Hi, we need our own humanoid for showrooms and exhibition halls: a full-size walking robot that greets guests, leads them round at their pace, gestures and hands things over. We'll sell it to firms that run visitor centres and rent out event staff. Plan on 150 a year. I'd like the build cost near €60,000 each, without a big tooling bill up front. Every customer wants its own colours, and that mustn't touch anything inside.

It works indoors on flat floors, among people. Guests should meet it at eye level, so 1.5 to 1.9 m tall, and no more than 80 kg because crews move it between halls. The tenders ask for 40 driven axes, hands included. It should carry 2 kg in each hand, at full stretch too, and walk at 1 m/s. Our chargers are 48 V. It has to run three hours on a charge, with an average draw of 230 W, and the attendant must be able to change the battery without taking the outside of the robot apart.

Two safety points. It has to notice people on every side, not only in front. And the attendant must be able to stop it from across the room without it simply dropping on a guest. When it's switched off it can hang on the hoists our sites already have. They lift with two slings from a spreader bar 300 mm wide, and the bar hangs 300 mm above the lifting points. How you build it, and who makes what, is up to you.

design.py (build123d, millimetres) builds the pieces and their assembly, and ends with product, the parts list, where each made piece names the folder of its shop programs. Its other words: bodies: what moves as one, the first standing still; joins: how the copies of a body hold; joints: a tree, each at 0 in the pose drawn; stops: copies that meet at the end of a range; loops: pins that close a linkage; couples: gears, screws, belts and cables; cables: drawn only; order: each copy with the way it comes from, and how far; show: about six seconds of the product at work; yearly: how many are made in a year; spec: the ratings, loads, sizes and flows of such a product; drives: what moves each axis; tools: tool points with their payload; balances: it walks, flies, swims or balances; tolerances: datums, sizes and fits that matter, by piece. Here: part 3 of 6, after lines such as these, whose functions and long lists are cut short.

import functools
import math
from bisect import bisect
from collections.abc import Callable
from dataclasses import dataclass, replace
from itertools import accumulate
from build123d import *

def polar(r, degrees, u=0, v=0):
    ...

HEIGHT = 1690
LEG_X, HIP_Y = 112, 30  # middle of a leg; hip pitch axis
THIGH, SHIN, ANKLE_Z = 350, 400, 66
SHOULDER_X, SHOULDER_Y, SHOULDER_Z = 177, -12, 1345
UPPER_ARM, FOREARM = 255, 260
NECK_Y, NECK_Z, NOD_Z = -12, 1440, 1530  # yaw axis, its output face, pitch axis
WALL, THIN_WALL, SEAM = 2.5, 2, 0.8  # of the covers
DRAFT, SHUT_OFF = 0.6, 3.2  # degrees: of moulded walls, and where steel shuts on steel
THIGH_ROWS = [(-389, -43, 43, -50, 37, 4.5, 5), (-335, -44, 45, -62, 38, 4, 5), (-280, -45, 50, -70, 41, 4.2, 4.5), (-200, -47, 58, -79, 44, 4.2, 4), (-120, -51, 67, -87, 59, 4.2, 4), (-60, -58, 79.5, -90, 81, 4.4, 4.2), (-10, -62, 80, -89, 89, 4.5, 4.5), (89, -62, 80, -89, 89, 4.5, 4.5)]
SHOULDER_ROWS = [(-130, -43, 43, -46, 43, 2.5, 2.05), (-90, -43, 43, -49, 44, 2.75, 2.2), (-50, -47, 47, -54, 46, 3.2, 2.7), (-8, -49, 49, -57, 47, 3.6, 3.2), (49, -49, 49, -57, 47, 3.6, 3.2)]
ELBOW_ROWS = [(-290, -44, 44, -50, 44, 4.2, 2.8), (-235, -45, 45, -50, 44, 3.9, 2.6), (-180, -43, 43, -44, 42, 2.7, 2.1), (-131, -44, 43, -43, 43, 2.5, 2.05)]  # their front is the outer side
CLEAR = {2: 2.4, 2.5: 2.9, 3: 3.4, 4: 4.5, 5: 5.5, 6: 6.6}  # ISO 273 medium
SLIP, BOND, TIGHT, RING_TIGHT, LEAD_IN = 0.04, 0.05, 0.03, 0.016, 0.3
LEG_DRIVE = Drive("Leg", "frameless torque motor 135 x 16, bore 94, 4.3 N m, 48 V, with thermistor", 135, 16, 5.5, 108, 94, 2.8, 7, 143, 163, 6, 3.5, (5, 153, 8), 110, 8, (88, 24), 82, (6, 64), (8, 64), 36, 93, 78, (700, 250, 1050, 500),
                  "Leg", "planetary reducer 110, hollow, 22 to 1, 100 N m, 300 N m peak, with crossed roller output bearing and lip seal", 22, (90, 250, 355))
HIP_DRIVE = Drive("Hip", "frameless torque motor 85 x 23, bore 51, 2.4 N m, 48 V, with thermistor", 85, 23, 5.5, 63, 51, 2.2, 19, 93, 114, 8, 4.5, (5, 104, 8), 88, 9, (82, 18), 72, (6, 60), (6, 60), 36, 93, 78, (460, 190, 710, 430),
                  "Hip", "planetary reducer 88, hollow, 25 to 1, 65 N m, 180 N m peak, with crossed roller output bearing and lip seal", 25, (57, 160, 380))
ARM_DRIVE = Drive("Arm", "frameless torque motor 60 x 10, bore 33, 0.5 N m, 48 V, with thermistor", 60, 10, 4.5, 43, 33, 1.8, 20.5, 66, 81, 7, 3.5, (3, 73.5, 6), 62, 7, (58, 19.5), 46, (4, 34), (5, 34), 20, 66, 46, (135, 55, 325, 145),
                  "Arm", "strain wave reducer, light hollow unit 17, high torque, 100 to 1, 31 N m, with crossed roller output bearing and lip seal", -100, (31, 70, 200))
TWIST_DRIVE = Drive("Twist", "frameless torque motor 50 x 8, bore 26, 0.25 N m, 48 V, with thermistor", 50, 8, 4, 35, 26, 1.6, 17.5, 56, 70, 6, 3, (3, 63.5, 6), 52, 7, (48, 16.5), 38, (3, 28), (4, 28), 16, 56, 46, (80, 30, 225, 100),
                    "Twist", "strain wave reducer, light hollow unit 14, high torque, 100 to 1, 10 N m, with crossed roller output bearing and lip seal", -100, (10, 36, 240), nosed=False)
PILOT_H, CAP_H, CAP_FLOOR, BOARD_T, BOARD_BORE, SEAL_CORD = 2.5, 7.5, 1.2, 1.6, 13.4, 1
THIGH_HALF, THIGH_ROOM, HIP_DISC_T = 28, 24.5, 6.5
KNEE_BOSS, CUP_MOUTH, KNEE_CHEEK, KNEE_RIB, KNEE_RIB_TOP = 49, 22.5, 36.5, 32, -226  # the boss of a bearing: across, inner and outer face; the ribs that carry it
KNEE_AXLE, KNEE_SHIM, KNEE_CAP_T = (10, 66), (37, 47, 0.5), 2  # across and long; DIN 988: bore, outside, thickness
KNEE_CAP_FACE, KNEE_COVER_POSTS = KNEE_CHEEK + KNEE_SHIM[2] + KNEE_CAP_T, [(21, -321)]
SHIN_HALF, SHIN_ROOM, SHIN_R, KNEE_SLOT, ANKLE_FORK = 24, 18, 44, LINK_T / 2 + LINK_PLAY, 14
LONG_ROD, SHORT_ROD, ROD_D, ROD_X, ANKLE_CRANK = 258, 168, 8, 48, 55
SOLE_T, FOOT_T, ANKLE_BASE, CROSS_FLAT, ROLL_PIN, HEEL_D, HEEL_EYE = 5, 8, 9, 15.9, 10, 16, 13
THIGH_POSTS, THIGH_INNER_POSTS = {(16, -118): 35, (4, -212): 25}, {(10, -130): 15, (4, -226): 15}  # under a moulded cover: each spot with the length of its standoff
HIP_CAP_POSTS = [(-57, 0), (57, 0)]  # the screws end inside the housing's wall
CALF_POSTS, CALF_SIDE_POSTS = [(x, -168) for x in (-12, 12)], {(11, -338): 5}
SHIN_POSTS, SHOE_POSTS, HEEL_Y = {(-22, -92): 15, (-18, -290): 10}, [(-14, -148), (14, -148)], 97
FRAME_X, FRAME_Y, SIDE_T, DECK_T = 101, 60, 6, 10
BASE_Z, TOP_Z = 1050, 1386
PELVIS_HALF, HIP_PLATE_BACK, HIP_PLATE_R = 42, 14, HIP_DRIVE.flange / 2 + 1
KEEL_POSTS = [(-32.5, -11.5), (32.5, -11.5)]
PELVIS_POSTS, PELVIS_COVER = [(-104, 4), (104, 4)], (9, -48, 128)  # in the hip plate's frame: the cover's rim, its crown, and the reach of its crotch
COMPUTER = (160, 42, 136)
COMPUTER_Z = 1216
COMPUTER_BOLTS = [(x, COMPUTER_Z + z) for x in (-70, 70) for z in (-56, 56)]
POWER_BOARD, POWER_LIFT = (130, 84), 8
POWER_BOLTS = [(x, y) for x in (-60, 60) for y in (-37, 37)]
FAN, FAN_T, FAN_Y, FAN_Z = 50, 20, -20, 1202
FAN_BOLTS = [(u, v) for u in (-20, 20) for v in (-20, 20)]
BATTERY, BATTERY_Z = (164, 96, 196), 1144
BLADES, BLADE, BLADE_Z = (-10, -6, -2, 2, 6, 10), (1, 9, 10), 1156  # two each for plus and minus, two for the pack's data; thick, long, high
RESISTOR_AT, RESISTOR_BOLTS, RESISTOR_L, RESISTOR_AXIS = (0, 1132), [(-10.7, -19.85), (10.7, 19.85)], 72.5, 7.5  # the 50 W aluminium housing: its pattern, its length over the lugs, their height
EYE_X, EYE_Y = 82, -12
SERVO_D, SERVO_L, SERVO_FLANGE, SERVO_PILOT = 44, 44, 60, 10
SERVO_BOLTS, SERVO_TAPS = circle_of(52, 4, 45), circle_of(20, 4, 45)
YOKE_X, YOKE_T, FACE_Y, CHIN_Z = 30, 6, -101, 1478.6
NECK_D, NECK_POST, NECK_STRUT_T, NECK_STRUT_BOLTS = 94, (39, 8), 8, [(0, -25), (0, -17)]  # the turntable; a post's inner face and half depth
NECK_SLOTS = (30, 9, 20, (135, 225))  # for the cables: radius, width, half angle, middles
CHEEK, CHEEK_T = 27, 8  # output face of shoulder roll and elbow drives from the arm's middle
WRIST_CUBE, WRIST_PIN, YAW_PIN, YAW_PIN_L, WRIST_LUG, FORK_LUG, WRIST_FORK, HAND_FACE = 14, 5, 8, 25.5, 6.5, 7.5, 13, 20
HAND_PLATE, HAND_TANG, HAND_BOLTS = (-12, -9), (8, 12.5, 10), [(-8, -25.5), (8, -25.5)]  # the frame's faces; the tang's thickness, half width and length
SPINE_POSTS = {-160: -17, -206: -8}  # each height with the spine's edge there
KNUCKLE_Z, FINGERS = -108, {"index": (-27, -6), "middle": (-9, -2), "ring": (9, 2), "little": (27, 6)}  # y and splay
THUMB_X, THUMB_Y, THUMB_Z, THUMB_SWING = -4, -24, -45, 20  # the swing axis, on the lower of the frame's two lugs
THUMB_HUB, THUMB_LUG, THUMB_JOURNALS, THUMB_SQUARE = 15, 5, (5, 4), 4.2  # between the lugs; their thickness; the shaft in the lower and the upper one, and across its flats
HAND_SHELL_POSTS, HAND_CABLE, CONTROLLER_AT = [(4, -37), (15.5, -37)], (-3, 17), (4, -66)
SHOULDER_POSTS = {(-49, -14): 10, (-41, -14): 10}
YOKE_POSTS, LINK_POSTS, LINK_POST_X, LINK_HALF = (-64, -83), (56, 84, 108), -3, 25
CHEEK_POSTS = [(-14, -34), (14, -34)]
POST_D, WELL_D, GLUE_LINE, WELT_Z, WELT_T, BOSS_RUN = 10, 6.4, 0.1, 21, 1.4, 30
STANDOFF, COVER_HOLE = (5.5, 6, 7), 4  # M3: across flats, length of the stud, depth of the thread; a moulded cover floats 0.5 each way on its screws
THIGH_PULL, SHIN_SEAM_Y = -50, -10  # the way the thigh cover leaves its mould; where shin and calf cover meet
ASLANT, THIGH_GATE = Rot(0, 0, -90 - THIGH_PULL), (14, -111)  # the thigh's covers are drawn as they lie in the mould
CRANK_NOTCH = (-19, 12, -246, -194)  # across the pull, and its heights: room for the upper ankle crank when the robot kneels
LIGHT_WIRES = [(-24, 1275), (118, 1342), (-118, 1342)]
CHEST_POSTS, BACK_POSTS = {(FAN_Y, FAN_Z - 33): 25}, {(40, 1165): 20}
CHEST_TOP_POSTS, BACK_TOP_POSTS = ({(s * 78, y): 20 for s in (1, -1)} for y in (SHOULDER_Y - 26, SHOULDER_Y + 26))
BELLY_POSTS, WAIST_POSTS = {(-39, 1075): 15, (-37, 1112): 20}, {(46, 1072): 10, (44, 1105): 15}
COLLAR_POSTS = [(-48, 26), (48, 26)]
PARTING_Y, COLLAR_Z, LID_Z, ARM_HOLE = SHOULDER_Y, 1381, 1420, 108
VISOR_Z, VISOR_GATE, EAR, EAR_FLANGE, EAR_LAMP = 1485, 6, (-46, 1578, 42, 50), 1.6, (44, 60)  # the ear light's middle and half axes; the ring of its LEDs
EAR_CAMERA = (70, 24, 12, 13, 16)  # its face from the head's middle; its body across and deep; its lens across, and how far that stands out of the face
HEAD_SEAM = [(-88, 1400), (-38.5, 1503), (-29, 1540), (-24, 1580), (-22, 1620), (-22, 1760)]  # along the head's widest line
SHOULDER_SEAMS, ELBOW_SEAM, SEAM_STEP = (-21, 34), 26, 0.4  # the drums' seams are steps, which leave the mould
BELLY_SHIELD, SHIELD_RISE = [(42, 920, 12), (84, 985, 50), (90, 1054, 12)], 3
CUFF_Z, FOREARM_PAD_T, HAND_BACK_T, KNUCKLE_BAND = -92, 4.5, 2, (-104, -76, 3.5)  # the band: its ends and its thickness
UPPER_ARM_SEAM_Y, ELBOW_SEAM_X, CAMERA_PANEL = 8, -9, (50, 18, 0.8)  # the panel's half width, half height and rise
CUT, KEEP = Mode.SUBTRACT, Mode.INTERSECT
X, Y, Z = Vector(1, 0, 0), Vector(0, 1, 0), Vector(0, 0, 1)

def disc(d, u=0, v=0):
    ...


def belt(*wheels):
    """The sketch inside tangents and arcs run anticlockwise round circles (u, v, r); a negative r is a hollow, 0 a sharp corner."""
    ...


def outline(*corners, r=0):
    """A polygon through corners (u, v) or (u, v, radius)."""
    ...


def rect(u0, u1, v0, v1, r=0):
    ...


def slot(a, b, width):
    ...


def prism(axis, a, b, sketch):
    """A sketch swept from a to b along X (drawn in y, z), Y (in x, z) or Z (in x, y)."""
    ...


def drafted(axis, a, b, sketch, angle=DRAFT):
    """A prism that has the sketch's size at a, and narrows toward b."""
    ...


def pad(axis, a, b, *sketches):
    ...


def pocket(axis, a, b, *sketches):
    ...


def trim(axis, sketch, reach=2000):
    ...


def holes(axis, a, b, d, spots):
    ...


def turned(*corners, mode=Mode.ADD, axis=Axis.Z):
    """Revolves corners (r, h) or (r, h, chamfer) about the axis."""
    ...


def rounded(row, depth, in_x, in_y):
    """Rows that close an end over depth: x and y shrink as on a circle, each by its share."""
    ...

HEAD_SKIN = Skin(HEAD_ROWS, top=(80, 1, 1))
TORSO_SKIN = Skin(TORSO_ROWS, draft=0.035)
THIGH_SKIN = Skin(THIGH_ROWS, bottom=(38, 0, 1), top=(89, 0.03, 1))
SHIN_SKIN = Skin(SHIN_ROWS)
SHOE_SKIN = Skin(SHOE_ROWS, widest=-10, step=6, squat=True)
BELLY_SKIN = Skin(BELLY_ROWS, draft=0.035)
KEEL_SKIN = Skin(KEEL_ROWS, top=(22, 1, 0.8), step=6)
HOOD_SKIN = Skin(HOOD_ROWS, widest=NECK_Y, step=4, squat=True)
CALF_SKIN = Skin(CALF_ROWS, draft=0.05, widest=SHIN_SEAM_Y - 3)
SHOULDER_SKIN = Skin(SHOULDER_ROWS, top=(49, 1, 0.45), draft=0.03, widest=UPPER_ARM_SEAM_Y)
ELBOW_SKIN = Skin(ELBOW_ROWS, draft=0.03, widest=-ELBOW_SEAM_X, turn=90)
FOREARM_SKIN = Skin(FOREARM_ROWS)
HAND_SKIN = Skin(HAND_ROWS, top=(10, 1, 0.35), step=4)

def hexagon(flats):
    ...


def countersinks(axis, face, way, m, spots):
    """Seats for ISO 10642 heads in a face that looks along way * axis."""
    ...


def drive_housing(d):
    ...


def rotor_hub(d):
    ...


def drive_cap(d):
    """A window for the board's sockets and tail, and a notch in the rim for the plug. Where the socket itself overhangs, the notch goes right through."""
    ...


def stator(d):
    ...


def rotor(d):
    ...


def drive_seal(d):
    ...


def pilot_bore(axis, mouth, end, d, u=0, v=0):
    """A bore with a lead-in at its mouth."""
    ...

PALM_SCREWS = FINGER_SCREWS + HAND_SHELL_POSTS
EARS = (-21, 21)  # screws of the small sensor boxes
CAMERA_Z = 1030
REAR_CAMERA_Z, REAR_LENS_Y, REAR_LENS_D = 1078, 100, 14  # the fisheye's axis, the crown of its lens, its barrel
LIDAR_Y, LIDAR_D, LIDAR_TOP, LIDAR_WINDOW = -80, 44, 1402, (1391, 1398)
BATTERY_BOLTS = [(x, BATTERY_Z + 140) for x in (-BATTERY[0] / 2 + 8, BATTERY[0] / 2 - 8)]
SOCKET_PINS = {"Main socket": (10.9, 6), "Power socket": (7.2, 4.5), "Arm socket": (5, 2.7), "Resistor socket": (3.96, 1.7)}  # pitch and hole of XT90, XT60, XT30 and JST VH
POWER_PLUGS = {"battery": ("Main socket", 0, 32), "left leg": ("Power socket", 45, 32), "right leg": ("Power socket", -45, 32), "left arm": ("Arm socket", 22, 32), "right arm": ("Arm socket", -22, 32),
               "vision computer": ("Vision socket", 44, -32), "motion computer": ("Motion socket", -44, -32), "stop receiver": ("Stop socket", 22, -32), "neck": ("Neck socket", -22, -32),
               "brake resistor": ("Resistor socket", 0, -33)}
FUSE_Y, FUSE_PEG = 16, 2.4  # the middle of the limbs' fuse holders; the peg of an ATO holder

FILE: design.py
def make_battery():
    (w, d, h), (thick, length, high) = BATTERY, BLADE
    with BuildPart() as pack:
        pad(Y, FRAME_Y, FRAME_Y + d, rect(-w / 2, w / 2, BATTERY_Z, BATTERY_Z + h, 16))
        fillet(pack.edges().group_by(Axis.Y)[-1], 12)
        pocket(Y, FRAME_Y + d - 16, FRAME_Y + d, slot((-35, BATTERY_Z + h - 32), (35, BATTERY_Z + h - 32), 22))
        holes(Y, FRAME_Y, FRAME_Y + d, CLEAR[5], BATTERY_BOLTS)
        holes(Y, FRAME_Y + 9, FRAME_Y + d, 11, BATTERY_BOLTS)
        for wide, deep in ((thick, length + 1), (thick + 1.6, 1.5)):  # sprung contacts behind wider mouths
            pocket(Y, FRAME_Y, FRAME_Y + deep, *(rect(x - wide / 2, x + wide / 2, BLADE_Z - high / 2 - 1, BLADE_Z + high / 2 + 1) for x in BLADES))
    return pack.part


def computer():
    """Its mounting face is z = 0."""
    w, d, h = COMPUTER
    with BuildPart() as box:
        pad(Z, 0, d, rect(-w / 2, w / 2, -h / 2, h / 2, 3))
        for s in (1, -1):
            pocket(X, s * (w / 2 - 3), s * w, *(rect(y - 2, y + 2, 10, d - 10) for y in range(-50, 51, 10)))
        holes(Z, 0, 9, 4, [(x, z - COMPUTER_Z) for x, z in COMPUTER_BOLTS])
    return box.part


def sensor_box(w, h, d):
    with BuildPart() as box:
        pad(Z, 0, d, rect(-w / 2, w / 2, -h / 2, h / 2, 3))
        pad(Z, 0, 2.5, slot((EARS[0], 0), (EARS[1], 0), 9))
        holes(Z, 0, 2.5, CLEAR[3], [(x, 0) for x in EARS])
    return box.part


def make_belly_camera():
    with BuildPart() as camera:
        pad(Y, -FRAME_Y - 2.5, -FRAME_Y, rect(-26, 26, CAMERA_Z - 12, BASE_Z + DECK_T, 3))
        pad(Y, -99, -FRAME_Y, rect(-34, 34, CAMERA_Z - 12, CAMERA_Z + 12, 8))
        holes(Y, -99, 0, CLEAR[3], [(x, BASE_Z + DECK_T / 2) for x in EARS])
        holes(Y, -99, -98, 10, [(x, CAMERA_Z) for x in (-22, 0, 22)])
    return camera.part


def make_rear_camera():
    """Its lens stands out of the waist cover, and sees the half of the room that the lidar doesn't."""
    with BuildPart() as camera:
        pad(Y, FRAME_Y, REAR_LENS_Y, disc(REAR_LENS_D, 0, REAR_CAMERA_Z))
        fillet(camera.edges().group_by(Axis.Y)[-1], 6)
        pad(Y, FRAME_Y, FRAME_Y + 24, rect(-12, 12, REAR_CAMERA_Z - 12, REAR_CAMERA_Z + 12, 3))
        pad(Y, FRAME_Y, FRAME_Y + 2.5, rect(-26, 26, BASE_Z + 1, REAR_CAMERA_Z, 3))
        holes(Y, FRAME_Y, FRAME_Y + 2.5, CLEAR[3], [(x, BASE_Z + DECK_T / 2) for x in EARS])
    return camera.part


def make_lidar():
    """Its window stands above the chest plate's neckline, and looks through the collar."""
    r, (low, high) = LIDAR_D / 2, LIDAR_WINDOW
    with BuildPart() as lidar:
        pad(Z, 1346, 1380, rect(-26, 26, -103, -54, 8))
        pad(Y, -56.5, -54, rect(-33, 33, 1370, TOP_Z + DECK_T, 3))
        turned((0, 1380), (r, 1380), (r, low), (r - 0.5, low), (r - 0.5, high), (r, high), (r, LIDAR_TOP, 1.5), (0, LIDAR_TOP), axis=Axis((0, LIDAR_Y, 0), Z))
        holes(Y, -57, -54, CLEAR[3], [(s * 28, TOP_Z + DECK_T / 2) for s in (1, -1)])
    return lidar.part


def make_speaker():
    with BuildPart() as speaker:
        turned((0, -6), (12, -6), (12, 0), (15, 0), (23, 8), (25, 8), (25, 10), (22, 10), (7, 4), (0, 6))
    return speaker.part


def make_fan():
    with BuildPart() as fan:
        pad(Z, 0, FAN_T, rect(-FAN / 2, FAN / 2, -FAN / 2, FAN / 2, 4) - disc(FAN - 3))
        pad(Z, 0, FAN_T - 1, disc(22))
        pad(Z, 0, 2, rect(-24, 24, -1.5, 1.5), rect(-1.5, 1.5, -24, 24))
        holes(Z, 0, FAN_T, CLEAR[3], FAN_BOLTS)
    return fan.part


def make_power_board():
    with BuildPart() as board:
        with BuildSketch():
            Rectangle(*POWER_BOARD)
            with Locations(*POWER_BOLTS):
                Circle(1.6, mode=CUT)
            for socket, (pitch, hole) in SOCKET_PINS.items():
                with Locations(*((x, y) for kind, x, y in POWER_PLUGS.values() if kind == socket)), GridLocations(pitch, 0, 2, 1):
                    Circle(hole / 2, mode=CUT)
            with Locations(*((x, FUSE_Y) for kind, x, _ in POWER_PLUGS.values() if kind == "Power socket")):
                Circle(FUSE_PEG / 2, mode=CUT)
        extrude(amount=BOARD_T)
    return board.part


def make_brake_resistor():
    """A solder lug stands out at each end."""
    eyes = [(0, s * (RESISTOR_L / 2 - 2)) for s in (1, -1)]
    with BuildPart() as resistor:
        pad(Y, -25, 25, outline((-8, 0), (8, 0), (8, 2 * RESISTOR_AXIS, 3), (-8, 2 * RESISTOR_AXIS, 3)))
        pad(Z, 0, 2.5, *(slot((0, v), (u, v), 8) for u, v in RESISTOR_BOLTS))
        pad(Z, RESISTOR_AXIS - 0.5, RESISTOR_AXIS + 0.5, slot(*eyes, 4))
        holes(Z, 0, 2 * RESISTOR_AXIS, 2.2, eyes)
        holes(Z, 0, 2.5, CLEAR[3], RESISTOR_BOLTS)
        holes(Z, 2.5, 2 * RESISTOR_AXIS, WELL_D, RESISTOR_BOLTS)
    return resistor.part


def make_lifting_eye():
    """Forged and tempered: the shank bears 600 N square to it. The slings lean out to a spreader bar 300 wide, and so clear the head."""
    with BuildPart() as eye:
        turned((0, -10), (4, -10), (4, 0), (7, 0), (7, 3), (3.5, 3, 2), (3.5, 40), (2, 47), (0, 47))
        with Locations(Pos(0, 0, 56) * Rot(90, 0, 0)):
            Torus(9, 2.4)
    return eye.part


# ---------------------------------------------------------------- neck and head
def make_neck_servo():
    """It stands on its rear flange."""
    with BuildPart() as case:
        turned((0, 0), (SERVO_FLANGE / 2, 0), (SERVO_FLANGE / 2, 2.5), (SERVO_D / 2, 2.5), (SERVO_D / 2, SERVO_L - 1, 1), (15.04, SERVO_L - 1), (15.04, SERVO_L - 9.1), (0, SERVO_L - 9.1))
        holes(Z, 0, 2.5, CLEAR[3], SERVO_BOLTS)
    return case.part


def make_neck_servo_output():
    with BuildPart() as flange:
        turned((0, SERVO_L - 9), (15, SERVO_L - 9), (15, SERVO_L), (SERVO_PILOT / 2, SERVO_L), (SERVO_PILOT / 2, SERVO_L + 2, LEAD_IN), (0, SERVO_L + 2))
        holes(Z, SERVO_L - 8, SERVO_L, 3, SERVO_TAPS)
    return flange.part


def make_neck_yoke():
    """A turntable on the yaw servo's face, with two slim posts that widen to cheeks inside the head."""
    up, outer, (inner, half), (r, width, spread, middles) = NOD_Z - NECK_Z, YOKE_X + YOKE_T, NECK_POST, NECK_SLOTS
    with BuildPart() as yoke:
        pad(X, -50, 50, belt((-50, 0, 0), (50, 0, 0), (50, YOKE_T, 0), (half + 11, YOKE_T + 11, -11), (half + 11, up - 38, -11), (0, up, SERVO_FLANGE / 2), (-half - 11, up - 38, -11), (-half - 11, YOKE_T + 11, -11), (-50, YOKE_T, 0)))
        trim(Y, outline(*mirrored_corners((49, -1), (49, YOKE_T), (inner + YOKE_T, YOKE_T), (inner + YOKE_T, up - 36, 8), (outer, up - 26, 11), (outer, 2 * up))))
        trim(Z, disc(NECK_D))
        pocket(Y, -50, 50, outline(*mirrored_corners((inner, YOKE_T, 14), (inner, up - 42, 11), (YOKE_X, up - 32, 3), (YOKE_X, 2 * up))))
        for a in middles:
            pocket(Z, 0, 20, belt((*polar(r, a - spread), width / 2), (0, 0, r + width / 2), (*polar(r, a + spread), width / 2), (0, 0, width / 2 - r)))
        pilot_bore(Z, 0, YOKE_T, SERVO_PILOT + 0.02)
        holes(Z, 0, YOKE_T, CLEAR[3], SERVO_TAPS)
        countersinks(Z, 0, -1, 3, NECK_STRUT_BOLTS)
        holes(X, -50, 0, 3, [(u, up + v) for u, v in SERVO_BOLTS])
        holes(X, 0, 50, 6.5, [(u, up + v) for u, v in SERVO_BOLTS])
        holes(X, 0, 50, 30, [(0, up)])
    return yoke.part


CARRIER_X, DISPLAY_Z, HEAD_CAMERA_Z = SERVO_L - YOKE_X, 1575, 1515
CARRIER_TOP, CROWN_POSTS = 1626, {(CARRIER_X + 3, -50): 55}
HELMET_POSTS, CHIN_POSTS = [(CARRIER_X + 3, z) for z in (1570, 1615)], [(x, FACE_Y + 3.5) for x in (-14, 14)]


def make_head_carrier():
    a, b = CARRIER_X, CARRIER_X + 6
    with BuildPart() as carrier:
        pad(X, a, b, outline((FACE_Y, 1500), (FACE_Y + 7, 1500), (FACE_Y + 7, 1519, 10.5), (-40, 1512), (8, 1512, 14), (40, 1558, 8), (40, CARRIER_TOP, 4), (FACE_Y, CARRIER_TOP)))
        pad(Y, FACE_Y, FACE_Y + 7, rect(-26, 26, CHIN_Z + WALL, CARRIER_TOP))
        pocket(X, a, b, rect(-82, 20, 1562, 1614, 12))
        pilot_bore(X, a, b, SERVO_PILOT + 0.02, NECK_Y, NOD_Z)
        holes(X, a, b, CLEAR[3], [(NECK_Y + u, NOD_Z + v) for u, v in SERVO_TAPS])
        holes(Y, FACE_Y, FACE_Y + 7, 3, [(0, DISPLAY_Z + v) for v in (-40, 40)] + [(u, HEAD_CAMERA_Z - 10) for u in EARS])
        holes(Y, FACE_Y, FACE_Y + 7, 12, [(-6, DISPLAY_Z), (-6, HEAD_CAMERA_Z - 10)])
        holes(Y, 31, 40, 3, HELMET_POSTS)
        holes(Z, CARRIER_TOP - 9, CARRIER_TOP, 3, CROWN_POSTS)
        holes(Z, CHIN_Z, CHIN_Z + WALL + 9, 3, CHIN_POSTS)
    return carrier.part


def make_face_display():
    with BuildPart() as display:
        pad(Z, 0, 7, rect(-38, 38, -34, 34, 5))
        pad(Z, 0, 2.5, slot((0, -40), (0, 40), 9))
        holes(Z, 0, 2.5, CLEAR[3], [(0, -40), (0, 40)])
    return display.part


def make_side_camera():
    """Its face is z = 0. The lens stands out of the ear, and sees down past the shoulder."""
    _, wide, deep, lens, out = EAR_CAMERA
    with BuildPart() as camera:
        pad(Z, -deep, out, disc(lens))
        fillet(camera.edges().group_by(Axis.Z)[-1], 5)
        pad(Z, -deep, 0, rect(-wide / 2, wide / 2, -wide / 2, wide / 2, 3))
    return camera.part


# ---------------------------------------------------------------- covers, cut from the skins
def patch(skin, outer, inner, zone):
    add((zone & skin.body(outer)) - skin.body(inner))


def posts(skin, axis, seat, way, spots):
    """Screw posts from a face of the frame out to the skin, each with a well for the head."""
    far = seat + way * 90
    add([prism(axis, seat, far, disc(POST_D, *spot)) & skin.body(WALL / 2) for spot in spots])
    holes(axis, seat + way * WALL, far, WELL_D, spots)
    holes(axis, seat, seat + way * WALL, CLEAR[3], spots)

@dataclass(frozen=True)
class Moulding:
    """The wall between body and room, inside zone. The edges of zone and windows look toward the core, those of the notches toward the cavity.

    screws: (the way their heads look, the frame's face, standoffs) across the pull; their holes are drilled afterwards.
    The wall is sunk at each, to a flat boss inside for the standoff and a flat seat outside for the head. run: how far these run out, the way the cavity leaves.
    posts: (the way the heads look, the frame's face, spots) along the pull, each with a well. ribs stand on the inside. drilled: screws across the pull that bear on the plain wall.
    """
    body: Solid
    skin: Callable  # gives the solid that lies so deep under the outer face
    zone: Solid
    notches: list = ()
    screws: list = ()
    run: Vector = None
    posts: list = ()
    ribs: list = ()
    windows: list = ()
    drilled: list = ()
    wall: float = WALL

    room = property(lambda cover: cover.skin(cover.wall))
    bosses = property(lambda cover: [*cover.flats(0, 8.5), *cover.pillars(0, POST_D), *cover.ribs])
    seats = property(lambda cover: [*cover.flats(cover.wall, 7), *(well + pin for well, pin in zip(cover.pillars(cover.wall, WELL_D), cover.pillars(0, CLEAR[3], 0)))])

    def flats(self, above, across):
        """A shallow cone for each screw, with its floor so far above the standoff's end."""
        cones = []
        for way, face, standoffs in self.screws:
            for spot, length in standoffs.items():
                floor = Plane(on_face(way, face, spot) + way * (length + above), x_dir=self.run, z_dir=way).location * Rot(0, DRAFT, 0)
                cones.append((floor * tapered(Z, 0, 6, *(slot((0, 0), (self.run.length, 0), d) for d in (across, across + 18)))) & self.zone)
        return cones

    def pillars(self, above, d, draft=DRAFT, length=100):
        return [Solid.make_cone(d / 2, d / 2 + length * math.tan(math.radians(draft)), length, foot) if draft else Solid.make_cylinder(d / 2, length, foot)
                for way, face, spots in self.posts for foot in (Plane(on_face(way, face, spot) + way * above, z_dir=way) for spot in spots)]


def on_face(way, face, spot):
    u, v = spot
    return Vector((face, u, v) if way.X else (u, face, v) if way.Y else (u, v, face))


def flanks(half, standoffs):
    return [(X * s, s * half, standoffs) for s in (1, -1)]


CHEST_SCREWS, BACK_SCREWS = ([*flanks(FRAME_X + SIDE_T, side), (Z, TOP_Z + DECK_T, top)] for side, top in ((CHEST_POSTS, CHEST_TOP_POSTS), (BACK_POSTS, BACK_TOP_POSTS)))
BELLY_SCREWS, WAIST_SCREWS, SHIN_SCREWS = flanks(FRAME_X + SIDE_T, BELLY_POSTS), flanks(FRAME_X + SIDE_T, WAIST_POSTS), flanks(SHIN_HALF, SHIN_POSTS)
THIGH_SCREWS, THIGH_BACK_SCREWS, CALF_SCREWS = [(X, THIGH_HALF, THIGH_POSTS)], [(-X, -THIGH_HALF, THIGH_INNER_POSTS)], flanks(SHIN_HALF, CALF_SIDE_POSTS)
HEEL_SCREWS, PELVIS_SCREWS = [(Y, HEEL_Y, {(0, SOLE_T + FOOT_T / 2): 0})], [(Y * s, s * HIP_PLATE_R, dict.fromkeys(PELVIS_POSTS, 0)) for s in (1, -1)]
KEEL_WELLS = [(Z, HIP_DRIVE.face - 1, KEEL_POSTS)]
CROWN_SCREWS, CHIN_SCREWS = [(Z, CARRIER_TOP, CROWN_POSTS)], [(-Z, CHIN_Z + WALL, dict.fromkeys(CHIN_POSTS, 0))]
SHOULDER_SCREWS, YOKE_R = [(Z, 25, SHOULDER_POSTS)], TWIST_DRIVE.flange / 2
UPPER_ARM_SCREWS, UPPER_ARM_BACK_POSTS = [*flanks(YOKE_R, {(0, YOKE_POSTS[1]): 5}), (X, YOKE_R, {(0, YOKE_POSTS[0]): 5})], [(Y, YOKE_R, [(0, z) for z in YOKE_POSTS])]
ELBOW_SCREWS, ELBOW_DRUM_SCREWS = [(Y, LINK_HALF, {(LINK_POST_X, y - UPPER_ARM): 15 for y in LINK_POSTS[1:]})], [(Y, LINK_HALF, {(LINK_POST_X, LINK_POSTS[0]): 5})]
CUFF_SCREWS, FOREARM_SCREWS = [(Y, YOKE_R + 0.05, {(0, YOKE_POSTS[1]): 0})], [(-X, edge, {(0, z): 10}) for z, edge in SPINE_POSTS.items()]
INNER_ARM_POSTS, ELBOW_CAP_POSTS = [(-X, 1 - CHEEK, [(0, y - UPPER_ARM) for y in LINK_POSTS[1:]])], [(-X, -CHEEK - CHEEK_T, CHEEK_POSTS)]


def moulded(cover, place=Location()):
    with BuildPart() as shell:
        add((cover.zone & cover.body) - cover.room)
        for opening in (*cover.notches, *cover.windows):
            add(opening, mode=CUT)
        for boss in cover.bosses:
            add(boss & cover.skin(cover.wall / 2))
        for seat in cover.seats:
            add(seat, mode=CUT)
        for way, face, spots in (*cover.screws, *cover.drilled):
            holes(way * sum(way), face - sum(way), sum(way) * HEIGHT, COVER_HOLE, spots)
        add(place * shell.part, mode=Mode.REPLACE)
    return shell.part


def tapered(axis, a, b, first, second):
    """A cutter with draft, from one sketch at a to another at b."""
    plane = Plane.YZ if axis.X else Plane.XZ if axis.Y else Plane.XY
    return Solid.make_loft([sketch.outer_wire().moved(Pos(axis * at) * plane.location) for at, sketch in ((a, first), (b, second))], ruled=True)


def hem(axis, parting, end, way):
    """What is cut from the open end of a sleeve of two halves, so that its rim has draft both ways."""
    return prism(axis, -120, 120, outline((parting - 110, end + 0.55 * way), (parting, end - 0.7 * way), (parting + 110, end + 0.55 * way), (parting + 110, end + 60 * way), (parting - 110, end + 60 * way)))


def screw_boss(way, face, spot, deep):
    """It stands on a face of the frame, and is cored so deep for a tapping screw."""
    foot, lean = Plane(on_face(way, face, spot), z_dir=way), math.tan(math.radians(DRAFT))
    return Solid.make_cone(3, 3 + 50 * lean, 50, foot) - Solid.make_cone(1.2, 1.2 - deep * lean, deep, foot)


def mirrored_corners(*half):
    return [*half, *((-u, *rest) for u, *rest in half[::-1])]


def make_neck_strut():
    """It leans back from the turntable, and its saddle bears the free end of the pitch servo."""
    up = NOD_Z - NECK_Z
    with BuildPart() as strut:
        pad(X, -NECK_STRUT_T / 2, NECK_STRUT_T / 2, outline((-31, YOKE_T), (-12, YOKE_T), (30, 48, 14), (9, up - 12), (-6, up - 12), (-6, up - 26, 3), (7, 51, 7), (-31, 16, 5)))
        holes(X, -NECK_STRUT_T, NECK_STRUT_T, SERVO_D + 0.1, [(0, up)])
        holes(Z, YOKE_T, YOKE_T + 8.5, 3, NECK_STRUT_BOLTS)
    return strut.part


@functools.cache
def head_body(wall=0):
    """The chin's floor rises a little to the front, for draft."""
    floor = Pos(0, CHIN_POSTS[0][1], CHIN_Z + wall) * Rot(-DRAFT, 0, 0)
    return HEAD_SKIN.body(wall) - floor * prism(Z, -10, 0, rect(-90, 90, -50, 34))


def head_half(way):
    """The side view of what the face shell (way -1) or the helmet (1) takes of the head."""
    return outline(*((y + way * SEAM / 2, z) for y, z in HEAD_SEAM), (way * 200, HEAD_SEAM[-1][1]), (way * 200, HEAD_SEAM[0][1]))


def under_jaw():
    return prism(X, -150, 150, outline((-70, 1390), (-70, CHIN_Z + 3), (-55, CHIN_Z + 4, 20), (-20, 1494, 40), (120, 1530), (120, 1390)))


EAR_SIDE = prism(X, 52, 130, disc(300, *EAR[:2]))


def ear_zone(gap):
    """An egg that is tallest at the head's seam."""
    y, z, *_ = EAR
    return drafted(X, 20, 130, belt((y, z, 52 + gap), (-33.5, z - 24, 31 + gap), (-22, z + 24, 31 + gap)))


def ear_stripes(width):
    y, z, a, b = EAR
    stripes = []
    for across in range(-35, 36, 10):
        half = math.sqrt(1 - (across / (a + 1)) ** 2) * b - 6
        u, v = polar(across, 145, y, z)
        stripes.append(drafted(X, 50, 90, slot(polar(-half, 55, u, v), polar(half, 55, u, v), width)))
    return stripes


def face_window(gap):
    return outline(*mirrored_corners((32 + gap, VISOR_Z - gap, 8), (56 + gap, 1565, 120), (56 + gap, 1628 + gap, 16)))


def visor_zone(gap):
    return tapered(Y, -170, -60, face_window(gap - 1), face_window(gap + 1))


def visor_moulding(tab=0.3):
    """tab: how much of its gate stands on the lower edge."""
    gate = tapered(Y, -170, -60, *(rect(-VISOR_GATE / 2 - draft, VISOR_GATE / 2 + draft, VISOR_Z - tab - draft, VISOR_Z + 5) for draft in (-0.5, 0.5)))
    return Moulding(HEAD_SKIN.body(), HEAD_SKIN.body, visor_zone(0) + gate, [], [])


def make_visor():
    return moulded(visor_moulding())


def face_shell_moulding():
    ear = ear_zone(GLUE_LINE)
    zone = prism(X, -125, 125, head_half(-1)) - under_jaw() - ear - ear.mirror(Plane.YZ)
    stub = drafted(Y, -130, -110, rect(-VISOR_GATE / 2 - 1, VISOR_GATE / 2 + 1, VISOR_Z - 0.8, VISOR_Z + 1), -DRAFT)  # room for the stub of the visor's gate
    return Moulding(head_body(), head_body, zone, screws=CROWN_SCREWS, run=Y * -20, windows=[visor_zone(GLUE_LINE) + stub], drilled=CHIN_SCREWS)


def make_face_shell():
    return moulded(face_shell_moulding())


def ear_hole(d):
    """For the lens of the side camera."""
    return drafted(X, 50, 90, disc(d, *EAR[:2]))


def ear_cover_moulding():
    """A piece of its own, since its slots lie across the face shell's pull"""
    return Moulding(HEAD_SKIN.body() & ear_zone(0), HEAD_SKIN.body, EAR_SIDE, windows=[*ear_stripes(5.9), ear_hole(15)])


@functools.cache
def make_left_ear_cover():
    return moulded(ear_cover_moulding())


def ear_light_moulding():
    """A diffuser behind the ear cover, with a rib in each slot, and a ring inside on which the side camera is glued."""
    y, z, *_ = EAR
    flange = HEAD_SKIN.body(WALL + GLUE_LINE) & drafted(X, 45, 90, disc(99, y, z))
    hole = ear_hole(17)
    seat = (drafted(X, 90, EAR_CAMERA[0], disc(21, y, z)) - hole) & HEAD_SKIN.body(WALL + EAR_FLANGE / 2)
    return Moulding(flange + [HEAD_SKIN.body() & stripe for stripe in ear_stripes(5.5)], HEAD_SKIN.body, EAR_SIDE, ribs=[seat], windows=[hole], wall=WALL + EAR_FLANGE)


@functools.cache
def make_left_ear_light():
    return moulded(ear_light_moulding())


@functools.cache
def make_left_ear_lamp():
    (y, z, *_), (bore, d), under = EAR, EAR_LAMP, WALL + EAR_FLANGE + GLUE_LINE / 2
    with BuildPart() as ring:
        patch(HEAD_SKIN, under, under + 1, prism(X, 30, 99, disc(d, y, z) - disc(bore, y, z)))
    return ring.part


def helmet_moulding():
    ear = ear_zone(SEAM / 2)
    zone = prism(X, -125, 125, head_half(1)) - ear - ear.mirror(Plane.YZ)
    return Moulding(HEAD_SKIN.body(), HEAD_SKIN.body, zone, [under_jaw()], posts=[(Y, 40, HELMET_POSTS)])


def make_helmet():
    return moulded(helmet_moulding())


@functools.cache
def torso_body(wall=0):
    """The lid falls a little from the parting, for draft."""
    ridge = LID_Z - 0.5 - wall
    return TORSO_SKIN.body(wall) & prism(X, -200, 200, outline((PARTING_Y - 150, 900), (PARTING_Y + 150, 900), (PARTING_Y + 150, ridge - 4), (PARTING_Y, ridge), (PARTING_Y - 150, ridge - 4)))


def above_waist(gap):
    """The white covers' side of the waist seam, seen from the side."""
    return outline((-200, 1055 + gap), (-108, 1060 + gap, 6), (-92, 1102 + gap, 60), (-52, 1139 + gap, 50), (PARTING_Y, 1143 + gap), (28, 1141 + gap, 15), (56, 1124 + gap, 30), (200, 1116 + gap), (200, 1500), (-200, 1500))


def neckline(gap):
    return outline(*mirrored_corners((52 - gap, COLLAR_Z + gap, 8), (64 - gap, 1402, 20), (102 - gap, 1490)))


def neck_opening(way, gap=0):
    return tapered(Y, PARTING_Y, way * 190, neckline(gap - 3), neckline(gap + 5.5))


def white_zone(way):
    """What the chest plate (way -1) or the back cover (1) takes of the torso."""
    with BuildPart() as zone:
        pad(X, -200, 200, above_waist(SEAM / 2) & rect(PARTING_Y + way * SEAM / 2, way * 180, 900, 1480))
        pocket(X, -200, 200, disc(ARM_HOLE, SHOULDER_Y, SHOULDER_Z), disc(44, PARTING_Y, FAN_Z))
        holes(Z, TOP_Z, HEIGHT, 10, [(s * EYE_X, EYE_Y) for s in (1, -1)])
        add(neck_opening(way), mode=CUT)
    return zone.part


def chest_plate_moulding():
    wire_holes = [tapered(Y, -60, -140, disc(2, *spot), disc(4, *spot)) for spot in LIGHT_WIRES]
    return Moulding(torso_body(), torso_body, white_zone(-1), wire_holes, CHEST_SCREWS, Y * -BOSS_RUN)


def make_chest_plate():
    return moulded(chest_plate_moulding())


def back_cover_moulding():
    w, _, h = BATTERY
    bay = [rect(-w / 2 - gap, w / 2 + gap, BATTERY_Z - gap, BATTERY_Z + h + gap, 16 + gap) for gap in (1, 2.5)]
    return Moulding(torso_body(), torso_body, white_zone(1), [tapered(Y, FRAME_Y, 120, *bay)], BACK_SCREWS, Y * BOSS_RUN)


def make_back_cover():
    return moulded(back_cover_moulding())


def make_chest_light():
    top, under = ((106, 1196), (76, 1250, 90), (48, 1279, 22)), ((103.5, 1195), (73, 1246, 90), (47, 1271, 18))
    with BuildPart() as strip:
        patch(TORSO_SKIN, -1, -GLUE_LINE / 2, prism(Y, -150, -40, outline(*mirrored_corners(*top), *mirrored_corners(*under)[::-1])))
    return strip.part


@functools.cache
def make_left_shoulder_light():
    x, z = LIGHT_WIRES[1]
    with BuildPart() as strip:
        patch(TORSO_SKIN, -1, -GLUE_LINE / 2, prism(Y, -150, -40, slot((x - 2, z + 23), (x + 2, z - 23), 4)))
    return strip.part


@functools.cache
def make_left_vent():
    with BuildPart() as vent:
        patch(TORSO_SKIN, -2, -GLUE_LINE, prism(X, 100, 150, rect(FAN_Y - 31, FAN_Y + 33, FAN_Z - 45, FAN_Z + 45, 14)))
        pocket(X, 100, 150, *(slot((PARTING_Y - 14, FAN_Z + v), (PARTING_Y + 14, FAN_Z + v), 4) for v in range(-14, 15, 7)))
        holes(X, 100, 150, WELL_D, CHEST_POSTS)
    return vent.part


@functools.cache
def make_left_fan_duct():
    """Makes the fan draw through the vent; the air leaves at neck and hips."""
    with BuildPart() as duct:
        add(prism(X, FRAME_X + SIDE_T + FAN_T, 150, disc(FAN, FAN_Y, FAN_Z)) & TORSO_SKIN.body(WALL + 0.8))
        holes(X, FRAME_X, 150, FAN - 4, [(FAN_Y, FAN_Z)])
    return duct.part


@functools.cache
def collar_body(wall=0):
    return torso_body(wall) + HOOD_SKIN.body(wall)


def collar_moulding():
    """It fills the neckline, and rises as a hood over the lidar to the neck. Its black polycarbonate lets infrared light pass."""
    throat = drafted(Z, NECK_Z, NECK_Z - 6, disc(76, 0, NECK_Y), -DRAFT)
    return Moulding(collar_body(), collar_body, neck_opening(1, SEAM) + neck_opening(-1, SEAM), posts=[(Z, TOP_Z + DECK_T, COLLAR_POSTS)], windows=[throat])


def make_collar():
    return moulded(collar_moulding())


def over_hips():
    """The midriff seen from the side, with its arch over the hip roll drives."""
    return outline((-180, 906), (-43, 914), (-30, 960, 60), (-22, 1010, 40), (12, 1045, 20), (180, 1049), (180, 1200), (-180, 1200))


@functools.cache
def belly_body(wall=0):
    """A shield stands out of its front."""
    edge = lambda more: outline(*mirrored_corners(*((x + more, z + way * more, r + more) for (x, z, r), way in zip(BELLY_SHIELD, (-1, 0, 1)))))
    return BELLY_SKIN.body(wall) + (BELLY_SKIN.body(wall - SHIELD_RISE) & tapered(Y, -50, -130, edge(3 - wall), edge(-2 - wall)))


def belly_cover_moulding():
    window = [rect(-33 - gap, 33 + gap, CAMERA_Z - 12 - gap, CAMERA_Z + 12 + gap, 8 + gap) for gap in (-0.5, 1)]
    zone = prism(X, -200, 200, over_hips() & rect(-180, PARTING_Y - SEAM / 2, 880, 1200))
    w, h, rise = CAMERA_PANEL
    bezel = tapered(Y, -80, -140, *(rect(-w - gap, w + gap, CAMERA_Z - h - gap, CAMERA_Z + h + gap, 12 + gap) for gap in (1, -1))) & BELLY_SKIN.body(-SHIELD_RISE - rise)
    notches = [prism(X, -210, 210, above_waist(-SEAM / 2)), tapered(Y, -90, -140, *window)]
    return Moulding(belly_body() + bezel, belly_body, zone, notches, BELLY_SCREWS, Y * -BOSS_RUN)


def make_belly_cover():
    return moulded(belly_cover_moulding())


def waist_cover_moulding():
    notches = [prism(X, -210, 210, sketch) for sketch in (above_waist(-SEAM / 2), rect(-30, 170, 890, 1100) - over_hips())]
    lens = tapered(Y, REAR_LENS_Y - 15, REAR_LENS_Y, *(disc(REAR_LENS_D + gap, 0, REAR_CAMERA_Z) for gap in (4, 5)))
    return Moulding(BELLY_SKIN.body(), BELLY_SKIN.body, prism(X, -200, 200, rect(PARTING_Y + SEAM / 2, 160, 950, 1200)), [*notches, lens], WAIST_SCREWS, Y * BOSS_RUN)


def make_waist_cover():
    return moulded(waist_cover_moulding())


@functools.cache
def pelvis_body(wall=0):
    """Round the hip plate and both roll drives, with a crotch that runs forward under the belly."""
    (rim, crown, reach), r = PELVIS_COVER, HIP_PLATE_R + 3
    half = [(LEG_X, 0, r - wall), (78, r + 30, -30 - wall), (20, reach - 25, 25 - wall)]
    with BuildPart() as body:
        add(drafted(Z, rim + 1, crown + wall, belt(*mirrored_corners(*half)), 2.5))
        chamfer(body.edges().group_by(Axis.Z)[0], 5 - 0.6 * wall)
    return body.part


def pelvis_cover_moulding():
    rim, crown, reach = PELVIS_COVER
    zone = prism(X, -250, 250, outline((-120, rim), (70, rim, 60), (reach + 60, -18), (reach + 60, -120), (-120, -120)))
    opening = (slot((-LEG_X, 0), (LEG_X, 0), HIP_DRIVE.drum + 5) + rect(-PELVIS_HALF - 4, PELVIS_HALF + 4, -53, 53, 3)).face()
    return Moulding(pelvis_body(), pelvis_body, zone, screws=PELVIS_SCREWS, run=Z * -26, windows=[drafted(Z, crown - 1, crown + 12, opening, -DRAFT)], wall=THIN_WALL)


def make_pelvis_cover():
    return moulded(pelvis_cover_moulding())


def pelvis_keel_moulding():
    """It closes the pelvis between the two yaw drives, behind the room that a thigh swings into."""
    return Moulding(KEEL_SKIN.body(), KEEL_SKIN.body, prism(Z, HIP_DRIVE.face - 1, 200, disc(400)), posts=KEEL_WELLS)


def make_pelvis_keel():
    return moulded(pelvis_keel_moulding())


@functools.cache
def shoulder_drum(wall=0):
    """The white drum over the roll drive, with its neck toward the torso."""
    with BuildPart() as drum:
        turned((0, -28), (47.1 - wall, -28), (46.3 - wall, 44.5 - wall, 5 - wall / 2), (0, 44.5 - wall), axis=Axis.Y)
        add(drafted(Y, -28, 34 - wall, rect(wall - 60, 0, 4 + wall, 37.65 - wall, 7 - wall)))
    return drum.part


def shoulder_cover_moulding():
    bands = [drafted(Y, -27, y, disc(94.2 + 2 * SEAM_STEP * k)) for k, y in zip((2, 1), SHOULDER_SEAMS)]
    opening = prism(X, -120, -20, outline((-30, -27.2), (34 - WALL, -23.7), (34 - WALL, 23.7), (-30, 27.2)))
    return Moulding(shoulder_drum() + bands, shoulder_drum, prism(Y, -26, 90, disc(400)) - opening, drilled=SHOULDER_SCREWS)


@functools.cache
def make_left_shoulder_cover():
    return moulded(shoulder_cover_moulding())


def upper_arm_cover_moulding():
    seam = UPPER_ARM_SEAM_Y - SEAM / 2
    side = prism(X, -100, 100, outline((-100, 90), (-27, 90), (-27, -22, 6), (seam, -25), (seam, -170), (-100, -170)))
    armpit = prism(X, -110, -20, outline((-26, 12), (-32, 8), (-32, -74.5, 6), (20, -77.5), (20, 12)))
    return Moulding(SHOULDER_SKIN.body(), SHOULDER_SKIN.body, side - armpit - hem(X, UPPER_ARM_SEAM_Y, SHOULDER_ROWS[0][0], -1), screws=UPPER_ARM_SCREWS, run=Y * -BOSS_RUN)


@functools.cache
def make_left_upper_arm_cover():
    return moulded(upper_arm_cover_moulding())


def upper_arm_back_moulding():
    seam = UPPER_ARM_SEAM_Y + SEAM / 2
    side = prism(X, -100, 100, outline((seam, -25), (90, -20), (90, -170), (seam, -170)))
    round_drum = drafted(Y, 0, 60, (disc(97.4) + outline((-70, 0), (-24, 0), (-24, -40), (-33, -76, 8), (-70, -76))).face(), -DRAFT)
    return Moulding(SHOULDER_SKIN.body(), SHOULDER_SKIN.body, side - hem(X, UPPER_ARM_SEAM_Y, SHOULDER_ROWS[0][0], -1), [round_drum], posts=UPPER_ARM_BACK_POSTS)


@functools.cache
def make_left_upper_arm_back():
    return moulded(upper_arm_back_moulding())


def elbow_cover_moulding():
    """Its tongue lies over the elbow's drum."""
    seam = ELBOW_SEAM_X + SEAM / 2
    side = prism(Y, -100, 100, outline((seam, -100), (seam, -177), (10, -178.2, 20), (28, -198), (28, -320), (100, -320), (100, -100)))
    tongue = drafted(X, 20, 60, belt((0, 2 - UPPER_ARM, 24), (34.5, -200, 0), (70, -170, 0), (-70, -170, 0), (-34.5, -200, 0)))
    beside = prism(X, 24, 56, rect(-60, 60, -300, -190)) - tongue
    return Moulding(ELBOW_SKIN.body(), ELBOW_SKIN.body, side - hem(Y, ELBOW_SEAM_X, ELBOW_ROWS[-1][0], 1), [beside], ELBOW_SCREWS, X * 15)


@functools.cache
def make_left_elbow_cover():
    return moulded(elbow_cover_moulding())


def inner_arm_cover_moulding():
    seam = ELBOW_SEAM_X - SEAM / 2
    side = prism(Y, -100, 100, outline((seam, -100), (seam, -177), (-90, -181.5), (-90, -100)))
    return Moulding(ELBOW_SKIN.body(), ELBOW_SKIN.body, side - hem(Y, ELBOW_SEAM_X, ELBOW_ROWS[-1][0], 1), posts=INNER_ARM_POSTS)


@functools.cache
def make_left_inner_arm_cover():
    return moulded(inner_arm_cover_moulding())


@functools.cache
def elbow_drum(wall=0):
    with BuildPart() as drum:
        turned((0, -21), (43.5 - wall, -21), (42.8 - wall, 43 - wall, 6 - wall / 2), (0, 43 - wall), axis=Axis.X)
    return drum.part


def elbow_drum_moulding():
    """About the elbow's axis; its tab is screwed to the rear rib of the arm link."""
    seat, high = LINK_HALF + 5, LINK_POSTS[0] + 6
    tab = drafted(X, -20, 12, rect(seat - 0.16, seat + THIN_WALL + 0.16, 20, 70)) & prism(Y, 0, 50, outline((-20, 24), (11, 24), (LINK_POST_X + 5, high, 5), (-20, high + 1)))
    opening = prism(Z, 20, 120, outline((-22, -26.6), (16, -24.4), (16, -13.3), (39.5, -11.9), (39.5, 11.9), (16, 13.3), (16, 24.4), (-22, 26.6)))
    body = elbow_drum() + drafted(X, -20, ELBOW_SEAM, disc(87 + 2 * SEAM_STEP)) + tab
    return Moulding(body, elbow_drum, prism(X, -19, 90, disc(400)) - opening, drilled=ELBOW_DRUM_SCREWS, wall=THIN_WALL)


@functools.cache
def make_left_elbow_drum():
    return moulded(elbow_drum_moulding())


@functools.cache
def elbow_cap(wall=0):
    """Its room is open toward the forearm."""
    crown = wall - CHEEK - CHEEK_T - 13
    with BuildPart() as cap:
        add(drafted(X, -CHEEK, crown, belt((0, 0, 42.5 - wall), (-20, -41, 6 - wall), (20, -41, 6 - wall)), SHUT_OFF))
        fillet(cap.edges().group_by(Axis.X)[0], 3.5 - wall)
        if wall:
            add(drafted(X, -CHEEK, crown + 1.5, rect(-50, 50, -55, -20)))
    return cap.part


def elbow_cap_moulding():
    room = lambda wall: elbow_cap(wall) & elbow_cap()
    return Moulding(elbow_cap(), room, prism(X, -CHEEK - 0.5, -100, disc(400)), posts=ELBOW_CAP_POSTS)


def make_elbow_cap():
    return moulded(elbow_cap_moulding())


def forearm_cuff_moulding():
    """Three ribs centre it on the yoke."""
    skin = lambda wall=0: FOREARM_SKIN.body(wall) & prism(Z, CUFF_Z, 0, disc(200))
    zone = Pos(0, 0, -53.5) * Rot(2.5, -7, 0) * prism(Z, -100, 0, disc(300))
    ribs = [Rot(0, 0, turn) * drafted(Z, CUFF_Z, CUFF_Z + 16, rect(YOKE_R + 0.05, 50, -0.75, 0.75)) for turn in (-30, -90, -150)]
    return Moulding(skin(), skin, zone, screws=CUFF_SCREWS, run=Z * -10, ribs=ribs, wall=THIN_WALL)


@functools.cache
def make_left_forearm_cuff():
    return moulded(forearm_cuff_moulding())


def forearm_shell_moulding():
    return Moulding(FOREARM_SKIN.body(), FOREARM_SKIN.body, prism(Z, CUFF_Z - SEAM, -300, disc(300)), screws=FOREARM_SCREWS, run=Z * -18, wall=THIN_WALL)


def make_forearm_shell():
    return moulded(forearm_shell_moulding())


def forearm_pad_moulding():
    edge = lambda more: outline((-20 - more, -122 + more), (17 + more, -122 + more), (21 + more, -238 - more), (-7 - more, -238 - more), r=9 + more)
    body = FOREARM_SKIN.body(-FOREARM_PAD_T) & tapered(Y, -24, -48, edge(1.5), edge(-1.5))
    return Moulding(body, FOREARM_SKIN.body, prism(Y, -25, -100, disc(700)), wall=-GLUE_LINE)


@functools.cache
def make_left_forearm_pad():
    return moulded(forearm_pad_moulding())


def hand_half(way, end):
    """What the shell (way 1) or the palm (-1) takes of the hand, down to its end: open for the wrist fork."""
    side = prism(Y, -100, 100, outline((0.3 * way, end), (60 * way, end - 3.4), (60 * way, 30), (0.3 * way, 30)))
    return side - drafted(X, way * (WRIST_FORK + 0.4), -way, rect(-FORK_LUG - 0.4, FORK_LUG + 0.4, -HAND_FACE - 3, 40), -SHUT_OFF)


def palm_moulding():
    x, y = HAND_CABLE
    thumb = drafted(X, -19, 1, rect(-90, -2, THUMB_Z + 0.4, THUMB_Z + THUMB_HUB - 0.4, 2), -SHUT_OFF)
    lead = drafted(X, x - 3.5, 1, rect(y - 3.5, y + 3.5, -HAND_FACE - 3, 40), -SHUT_OFF)
    heads = [drafted(X, -19, HAND_PLATE[0], disc(6, *spot), -SHUT_OFF) for spot in HAND_BOLTS]
    return Moulding(HAND_SKIN.body(), HAND_SKIN.body, hand_half(-1, KNUCKLE_Z + 9.7) - thumb - lead, posts=[(-X, HAND_PLATE[0], PALM_SCREWS)], windows=heads, wall=THIN_WALL)


@functools.cache
def make_left_palm():
    return moulded(palm_moulding())


def hand_shell_moulding():
    bosses = [screw_boss(X, HAND_PLATE[1], spot, 22) for spot in HAND_SHELL_POSTS]
    return Moulding(HAND_SKIN.body(), HAND_SKIN.body, hand_half(1, KNUCKLE_Z + 3.4), ribs=bosses, wall=THIN_WALL)


@functools.cache
def make_left_hand_shell():
    return moulded(hand_shell_moulding())


def hand_back_moulding():
    """A plate on the shell, with a thicker band across the knuckles."""
    low, high, thick = KNUCKLE_BAND
    plate = drafted(X, 5, 25, outline((-21, -26, 11), (21, -26, 11), (31, -62, 60), (34, high - 6), (-30, high - 6), (-24, -62, 30)), 6)
    band = drafted(X, 5, 25, rect(-37, 37, low - 1, high + 1, 6), 6)
    body = (HAND_SKIN.body(-HAND_BACK_T) & plate) + (HAND_SKIN.body(-thick) & band)
    return Moulding(body, HAND_SKIN.body, prism(X, 6, 60, disc(400)), wall=-GLUE_LINE)


@functools.cache
def make_left_hand_back():
    return moulded(hand_back_moulding())


def hip_opening():
    return prism(Y, -400, 400, outline((-400, -122), (-38, -112, 10), (8, -62, 60), (28, -10, 60), (30, 200), (-400, 200)))


def knee_slope():
    return prism(X, -80, 80, outline((-90, -312), (-36, -356, 10), (-26, -384), (-25, -400), (-90, -400)))


def facing_point(row, degrees):
    """The point of a row's outline that looks that way."""
    z, x0, x1, y0, y1, front, back = row
    (c, s), a, b = polar(1, degrees), (x1 - x0) / 2, (y1 - y0) / 2
    n = front if s < 0 else back
    u, v = (math.copysign(abs(k) ** (1 / (n - 1)), k) for k in (a * c, b * s))
    r = (abs(u) ** n + abs(v) ** n) ** (-1 / n)
    return Vector(x0 + a + a * r * u, y0 + b + b * r * v, z)


def thigh_front(gap):
    """The red cover's side of the parting, which runs from the thigh's inner front corner to its outer rear one."""
    pull, rows = Vector(*polar(1, THIGH_PULL)), THIGH_ROWS[1:-1] + rounded(THIGH_ROWS[-1], -THIGH_SKIN.top[0], *THIGH_SKIN.top[1:])[7:1:-1]
    frames = []
    for row in [(-420, *rows[0][1:]), *rows, (130, *rows[-1][1:])]:
        a, b = (facing_point(row, THIGH_PULL + turn) + pull * gap for turn in (math.copysign(1, gap) - 90, 90 - math.copysign(1, gap)))
        along = (b - a).normalized() * 150
        frames.append(Wire.make_polygon([a - along, b + along, b + along + pull * 240, a - along + pull * 240]))
    return Solid.make_loft(frames, ruled=True)


def below_red(gap):
    return outline((-140, -436 - gap), (-30, -340 - gap, 10), (22, -300 - gap, 10), (300, 140), (300, -440))


def thigh_cover_moulding():
    knee = prism(Y, -400, 400, outline((-400, -284), (22, -322, 12), (33, -345, 20), (33, -440), (-400, -440)))
    past_crown = prism(X, -400, 400, outline((-2, 76), (400, 40), (400, 200), (-2, 200)))
    zone = thigh_front(SEAM / 2) - hip_opening() - knee - past_crown - prism(X, -400, 400, below_red(-SEAM / 2))
    return Moulding(THIGH_SKIN.body(), THIGH_SKIN.body, zone, [knee_slope()], THIGH_SCREWS, Y * -3)


@functools.cache
def make_left_thigh_cover():
    return moulded(thigh_cover_moulding(), ASLANT)


def thigh_back_moulding():
    """Open behind the knee, where the shin and its upper crank fold in."""
    hollow = prism(Y, -400, 400, outline((-KNEE_CAP_FACE - 0.5, -440), (-KNEE_CAP_FACE - 0.5, -322, 30), (-33, -300, 30), (-31, -214, 14), (400, -200), (400, -440)))
    zone = prism(X, -300, 300, outline((-150, -94), (300, -84), (300, -392), (-26, -382), (-36, -356, 10), (-150, -263))) - thigh_front(-SEAM / 2) - hollow
    crank_room = ASLANT.inverse() * drafted(Y, 30, 80, rect(*CRANK_NOTCH, 7), SHUT_OFF)
    gate_pad = ASLANT.inverse() * tapered(Y, 62, 66.6, disc(5, *THIGH_GATE), disc(3.6, *THIGH_GATE))  # the sprue is cut off here
    return Moulding(THIGH_SKIN.body() + gate_pad, THIGH_SKIN.body, zone - crank_room, [hip_opening()], THIGH_BACK_SCREWS, Y * 3)


@functools.cache
def make_left_thigh_back():
    return moulded(thigh_back_moulding(), ASLANT)


@functools.cache
def make_left_knee_cover():
    """Its socket sits over the cap of the knee's axle, and one screw holds it."""
    with BuildPart() as cover:
        patch(THIGH_SKIN, 0, WALL, prism(X, 34, 80, below_red(SEAM / 2) & rect(-60, 60, -400, -250)))
        add(knee_slope(), mode=CUT)
        add(prism(X, KNEE_CHEEK, 60, disc(KNEE_BOSS + 2, 0, -THIGH)) & THIGH_SKIN.body(WALL / 2))
        holes(X, 0, KNEE_CAP_FACE - KNEE_CAP_T, KNEE_BOSS + 4, [(0, -THIGH)])
        holes(X, 0, KNEE_CAP_FACE + 0.3, KNEE_SHIM[1] + 0.5, [(0, -THIGH)])
        posts(THIGH_SKIN, X, KNEE_RIB, 1, KNEE_COVER_POSTS)
    return cover.part


@functools.cache
def hip_cap(wall=0):
    """Over the back of the hip pitch drive, in that drive's frame."""
    out = THIN_WALL - wall
    rear, rim, crown = LEG_DRIVE.back + 1, LEG_DRIVE.drum / 2 + 0.4 + out, LEG_DRIVE.end - 7 - out
    with BuildPart() as cap:
        revolve(Plane.XZ * outline((0, crown), (52 + 0.3 * out, crown, 30 + out), (rim, rear - 2 - 0.55 * out, 8 + out), (rim + 0.9, rear + 13), (0, rear + 13)), Axis.Z)
    return cap.part


def hip_cap_moulding():
    rear = LEG_DRIVE.back + 1
    nose = drafted(Z, rear + 14, LEG_DRIVE.end - 10, rect(-10, 10, 47, 90, 2), -DRAFT)  # for the nose of the drive's lid
    return Moulding(hip_cap(), hip_cap, prism(Z, rear + 12, -120, disc(400)), [nose], posts=[(-Z, rear, HIP_CAP_POSTS)], wall=THIN_WALL)


def make_hip_cap():
    return moulded(hip_cap_moulding())


@functools.cache
def make_left_hip_pad():
    with BuildPart() as guard:
        patch(THIGH_SKIN, -3, -GLUE_LINE, prism(X, 40, 90, rect(-26, 26, -82, 48, 20)))
    return guard.part


def shin_zone(y0, y1):
    """Open for the knee, and on each side for an ankle crank."""
    with BuildPart() as zone:
        pad(X, -100, 100, outline((-120, 39), (-38, 36, 6), (-46, 8, 30), (-44, -22, 40), (-26, -46, 30), (0, -64, 30), (20, -92), (62, -142), (62, -350), (-10, -356), (-120, -372)) & rect(y0, y1, -400, 100))
        pocket(X, 23.5, 100, outline((70, -150), (-26, -205, 26), (-26, -262, 26), (0, -292, 12), (70, -280)))
        pocket(X, -100, -23.5, outline((70, -100), (-26, -116, 26), (-37, -262, 30), (0, -292, 12), (70, -280)))
    return zone.part


def shin_cover_moulding():
    return Moulding(SHIN_SKIN.body(), SHIN_SKIN.body, shin_zone(-110, SHIN_SEAM_Y - SEAM / 2), [], SHIN_SCREWS, Y * -BOSS_RUN)


@functools.cache
def make_left_shin_cover():
    return moulded(shin_cover_moulding())


def calf_cover_moulding():
    """Open on each side for an ankle crank."""
    seam = SHIN_SEAM_Y + SEAM / 2
    zone = prism(X, -100, 100, outline((seam, -20), (100, -20), (100, -360), (seam, -353.6)))
    knee = prism(X, -90, 90, outline((-20, -52), (0, -64, 30), (20, -92), (62, -142), (62, 0), (-20, 0)))
    outer = prism(X, 20, 90, outline((70, -150), (-20, -202), (-20, -292), (70, -298))) & drafted(Y, -20, 70, rect(23.5, 90, -320, 0), -DRAFT)
    inner = prism(X, -90, -20, outline((70, 0), (-20, 0), (-20, -292), (70, -298))) & drafted(Y, -20, 70, rect(-90, -23.5, -320, 0), -DRAFT)
    return Moulding(CALF_SKIN.body(), CALF_SKIN.body, zone, [knee, outer, inner], CALF_SCREWS, Y * 14, [(Y, SHIN_R, CALF_POSTS)])


@functools.cache
def make_left_calf_cover():
    return moulded(calf_cover_moulding())

def shoe_moulding():
    """Welt, instep band and heel counter stand proud of the upper; the lower edge arches over the sole's waist."""
    raised = outline((-200, -5), (-200, WELT_Z), (-92, WELT_Z, 4), (-88, 100), (-66, 100), (-56, WELT_Z + 4, 6), (48, WELT_Z + 4, 12), (74, 100), (120, 100), (120, -5))
    body = SHOE_SKIN.body() + (SHOE_SKIN.body(-WELT_T) & prism(X, -70, 70, raised))
    mouth = prism(X, -80, 80, outline((-82, 110), (-73, 64, 8), (-44, 58, 40), (0, 54, 80), (64, 50, 14), (82, 76, 10), (130, 80), (130, 110)))
    arch = outline((-240, SOLE_T), (-66, SOLE_T, 60), (-12, 16, 90), (36, SOLE_T, 40), (160, SOLE_T), (160, 140), (-240, 140))
    bosses = [screw_boss(Z, SOLE_T + FOOT_T, spot, 22) for spot in SHOE_POSTS]
    return Moulding(body, SHOE_SKIN.body, prism(X, -100, 100, arch), [mouth], HEEL_SCREWS, Z * 60, ribs=bosses, wall=THIN_WALL)


def make_shoe():
    return moulded(shoe_moulding())


def make_rod_lock_nut():
    with BuildPart() as nut:
        pad(Z, 0, 4, hexagon(13) - disc(ROD_D))
    return nut.part


def make_hand_controller():
    with BuildPart() as module:
        pad(Z, 0, 8, rect(-7, 7, -15, 15, 1))
    return module.part


# ---------------------------------------------------------------- sizes and hands of the pieces above
def make_leg_drive_housing():
    return drive_housing(LEG_DRIVE)


def make_leg_rotor_hub():
    return rotor_hub(LEG_DRIVE)


def make_leg_motor_stator():
    return stator(LEG_DRIVE)


def make_leg_motor_rotor():
    return rotor(LEG_DRIVE)


def make_leg_drive_seal():
    return drive_seal(LEG_DRIVE)


def make_hip_drive_housing():
    return drive_housing(HIP_DRIVE)


def make_hip_rotor_hub():
    return rotor_hub(HIP_DRIVE)


def make_large_drive_cap():
    return drive_cap(HIP_DRIVE)


def make_hip_motor_stator():
    return stator(HIP_DRIVE)


def make_hip_motor_rotor():
    return rotor(HIP_DRIVE)


def make_hip_drive_seal():
    return drive_seal(HIP_DRIVE)


def make_arm_drive_housing():
    return drive_housing(ARM_DRIVE)


def make_arm_rotor_hub():
    return rotor_hub(ARM_DRIVE)


def make_arm_drive_cap():
    return drive_cap(ARM_DRIVE)


def make_arm_motor_stator():
    return stator(ARM_DRIVE)


def make_arm_motor_rotor():
    return rotor(ARM_DRIVE)


def make_arm_drive_seal():
    return drive_seal(ARM_DRIVE)


def make_twist_drive_housing():
    return drive_housing(TWIST_DRIVE)


def make_twist_rotor_hub():
    return rotor_hub(TWIST_DRIVE)
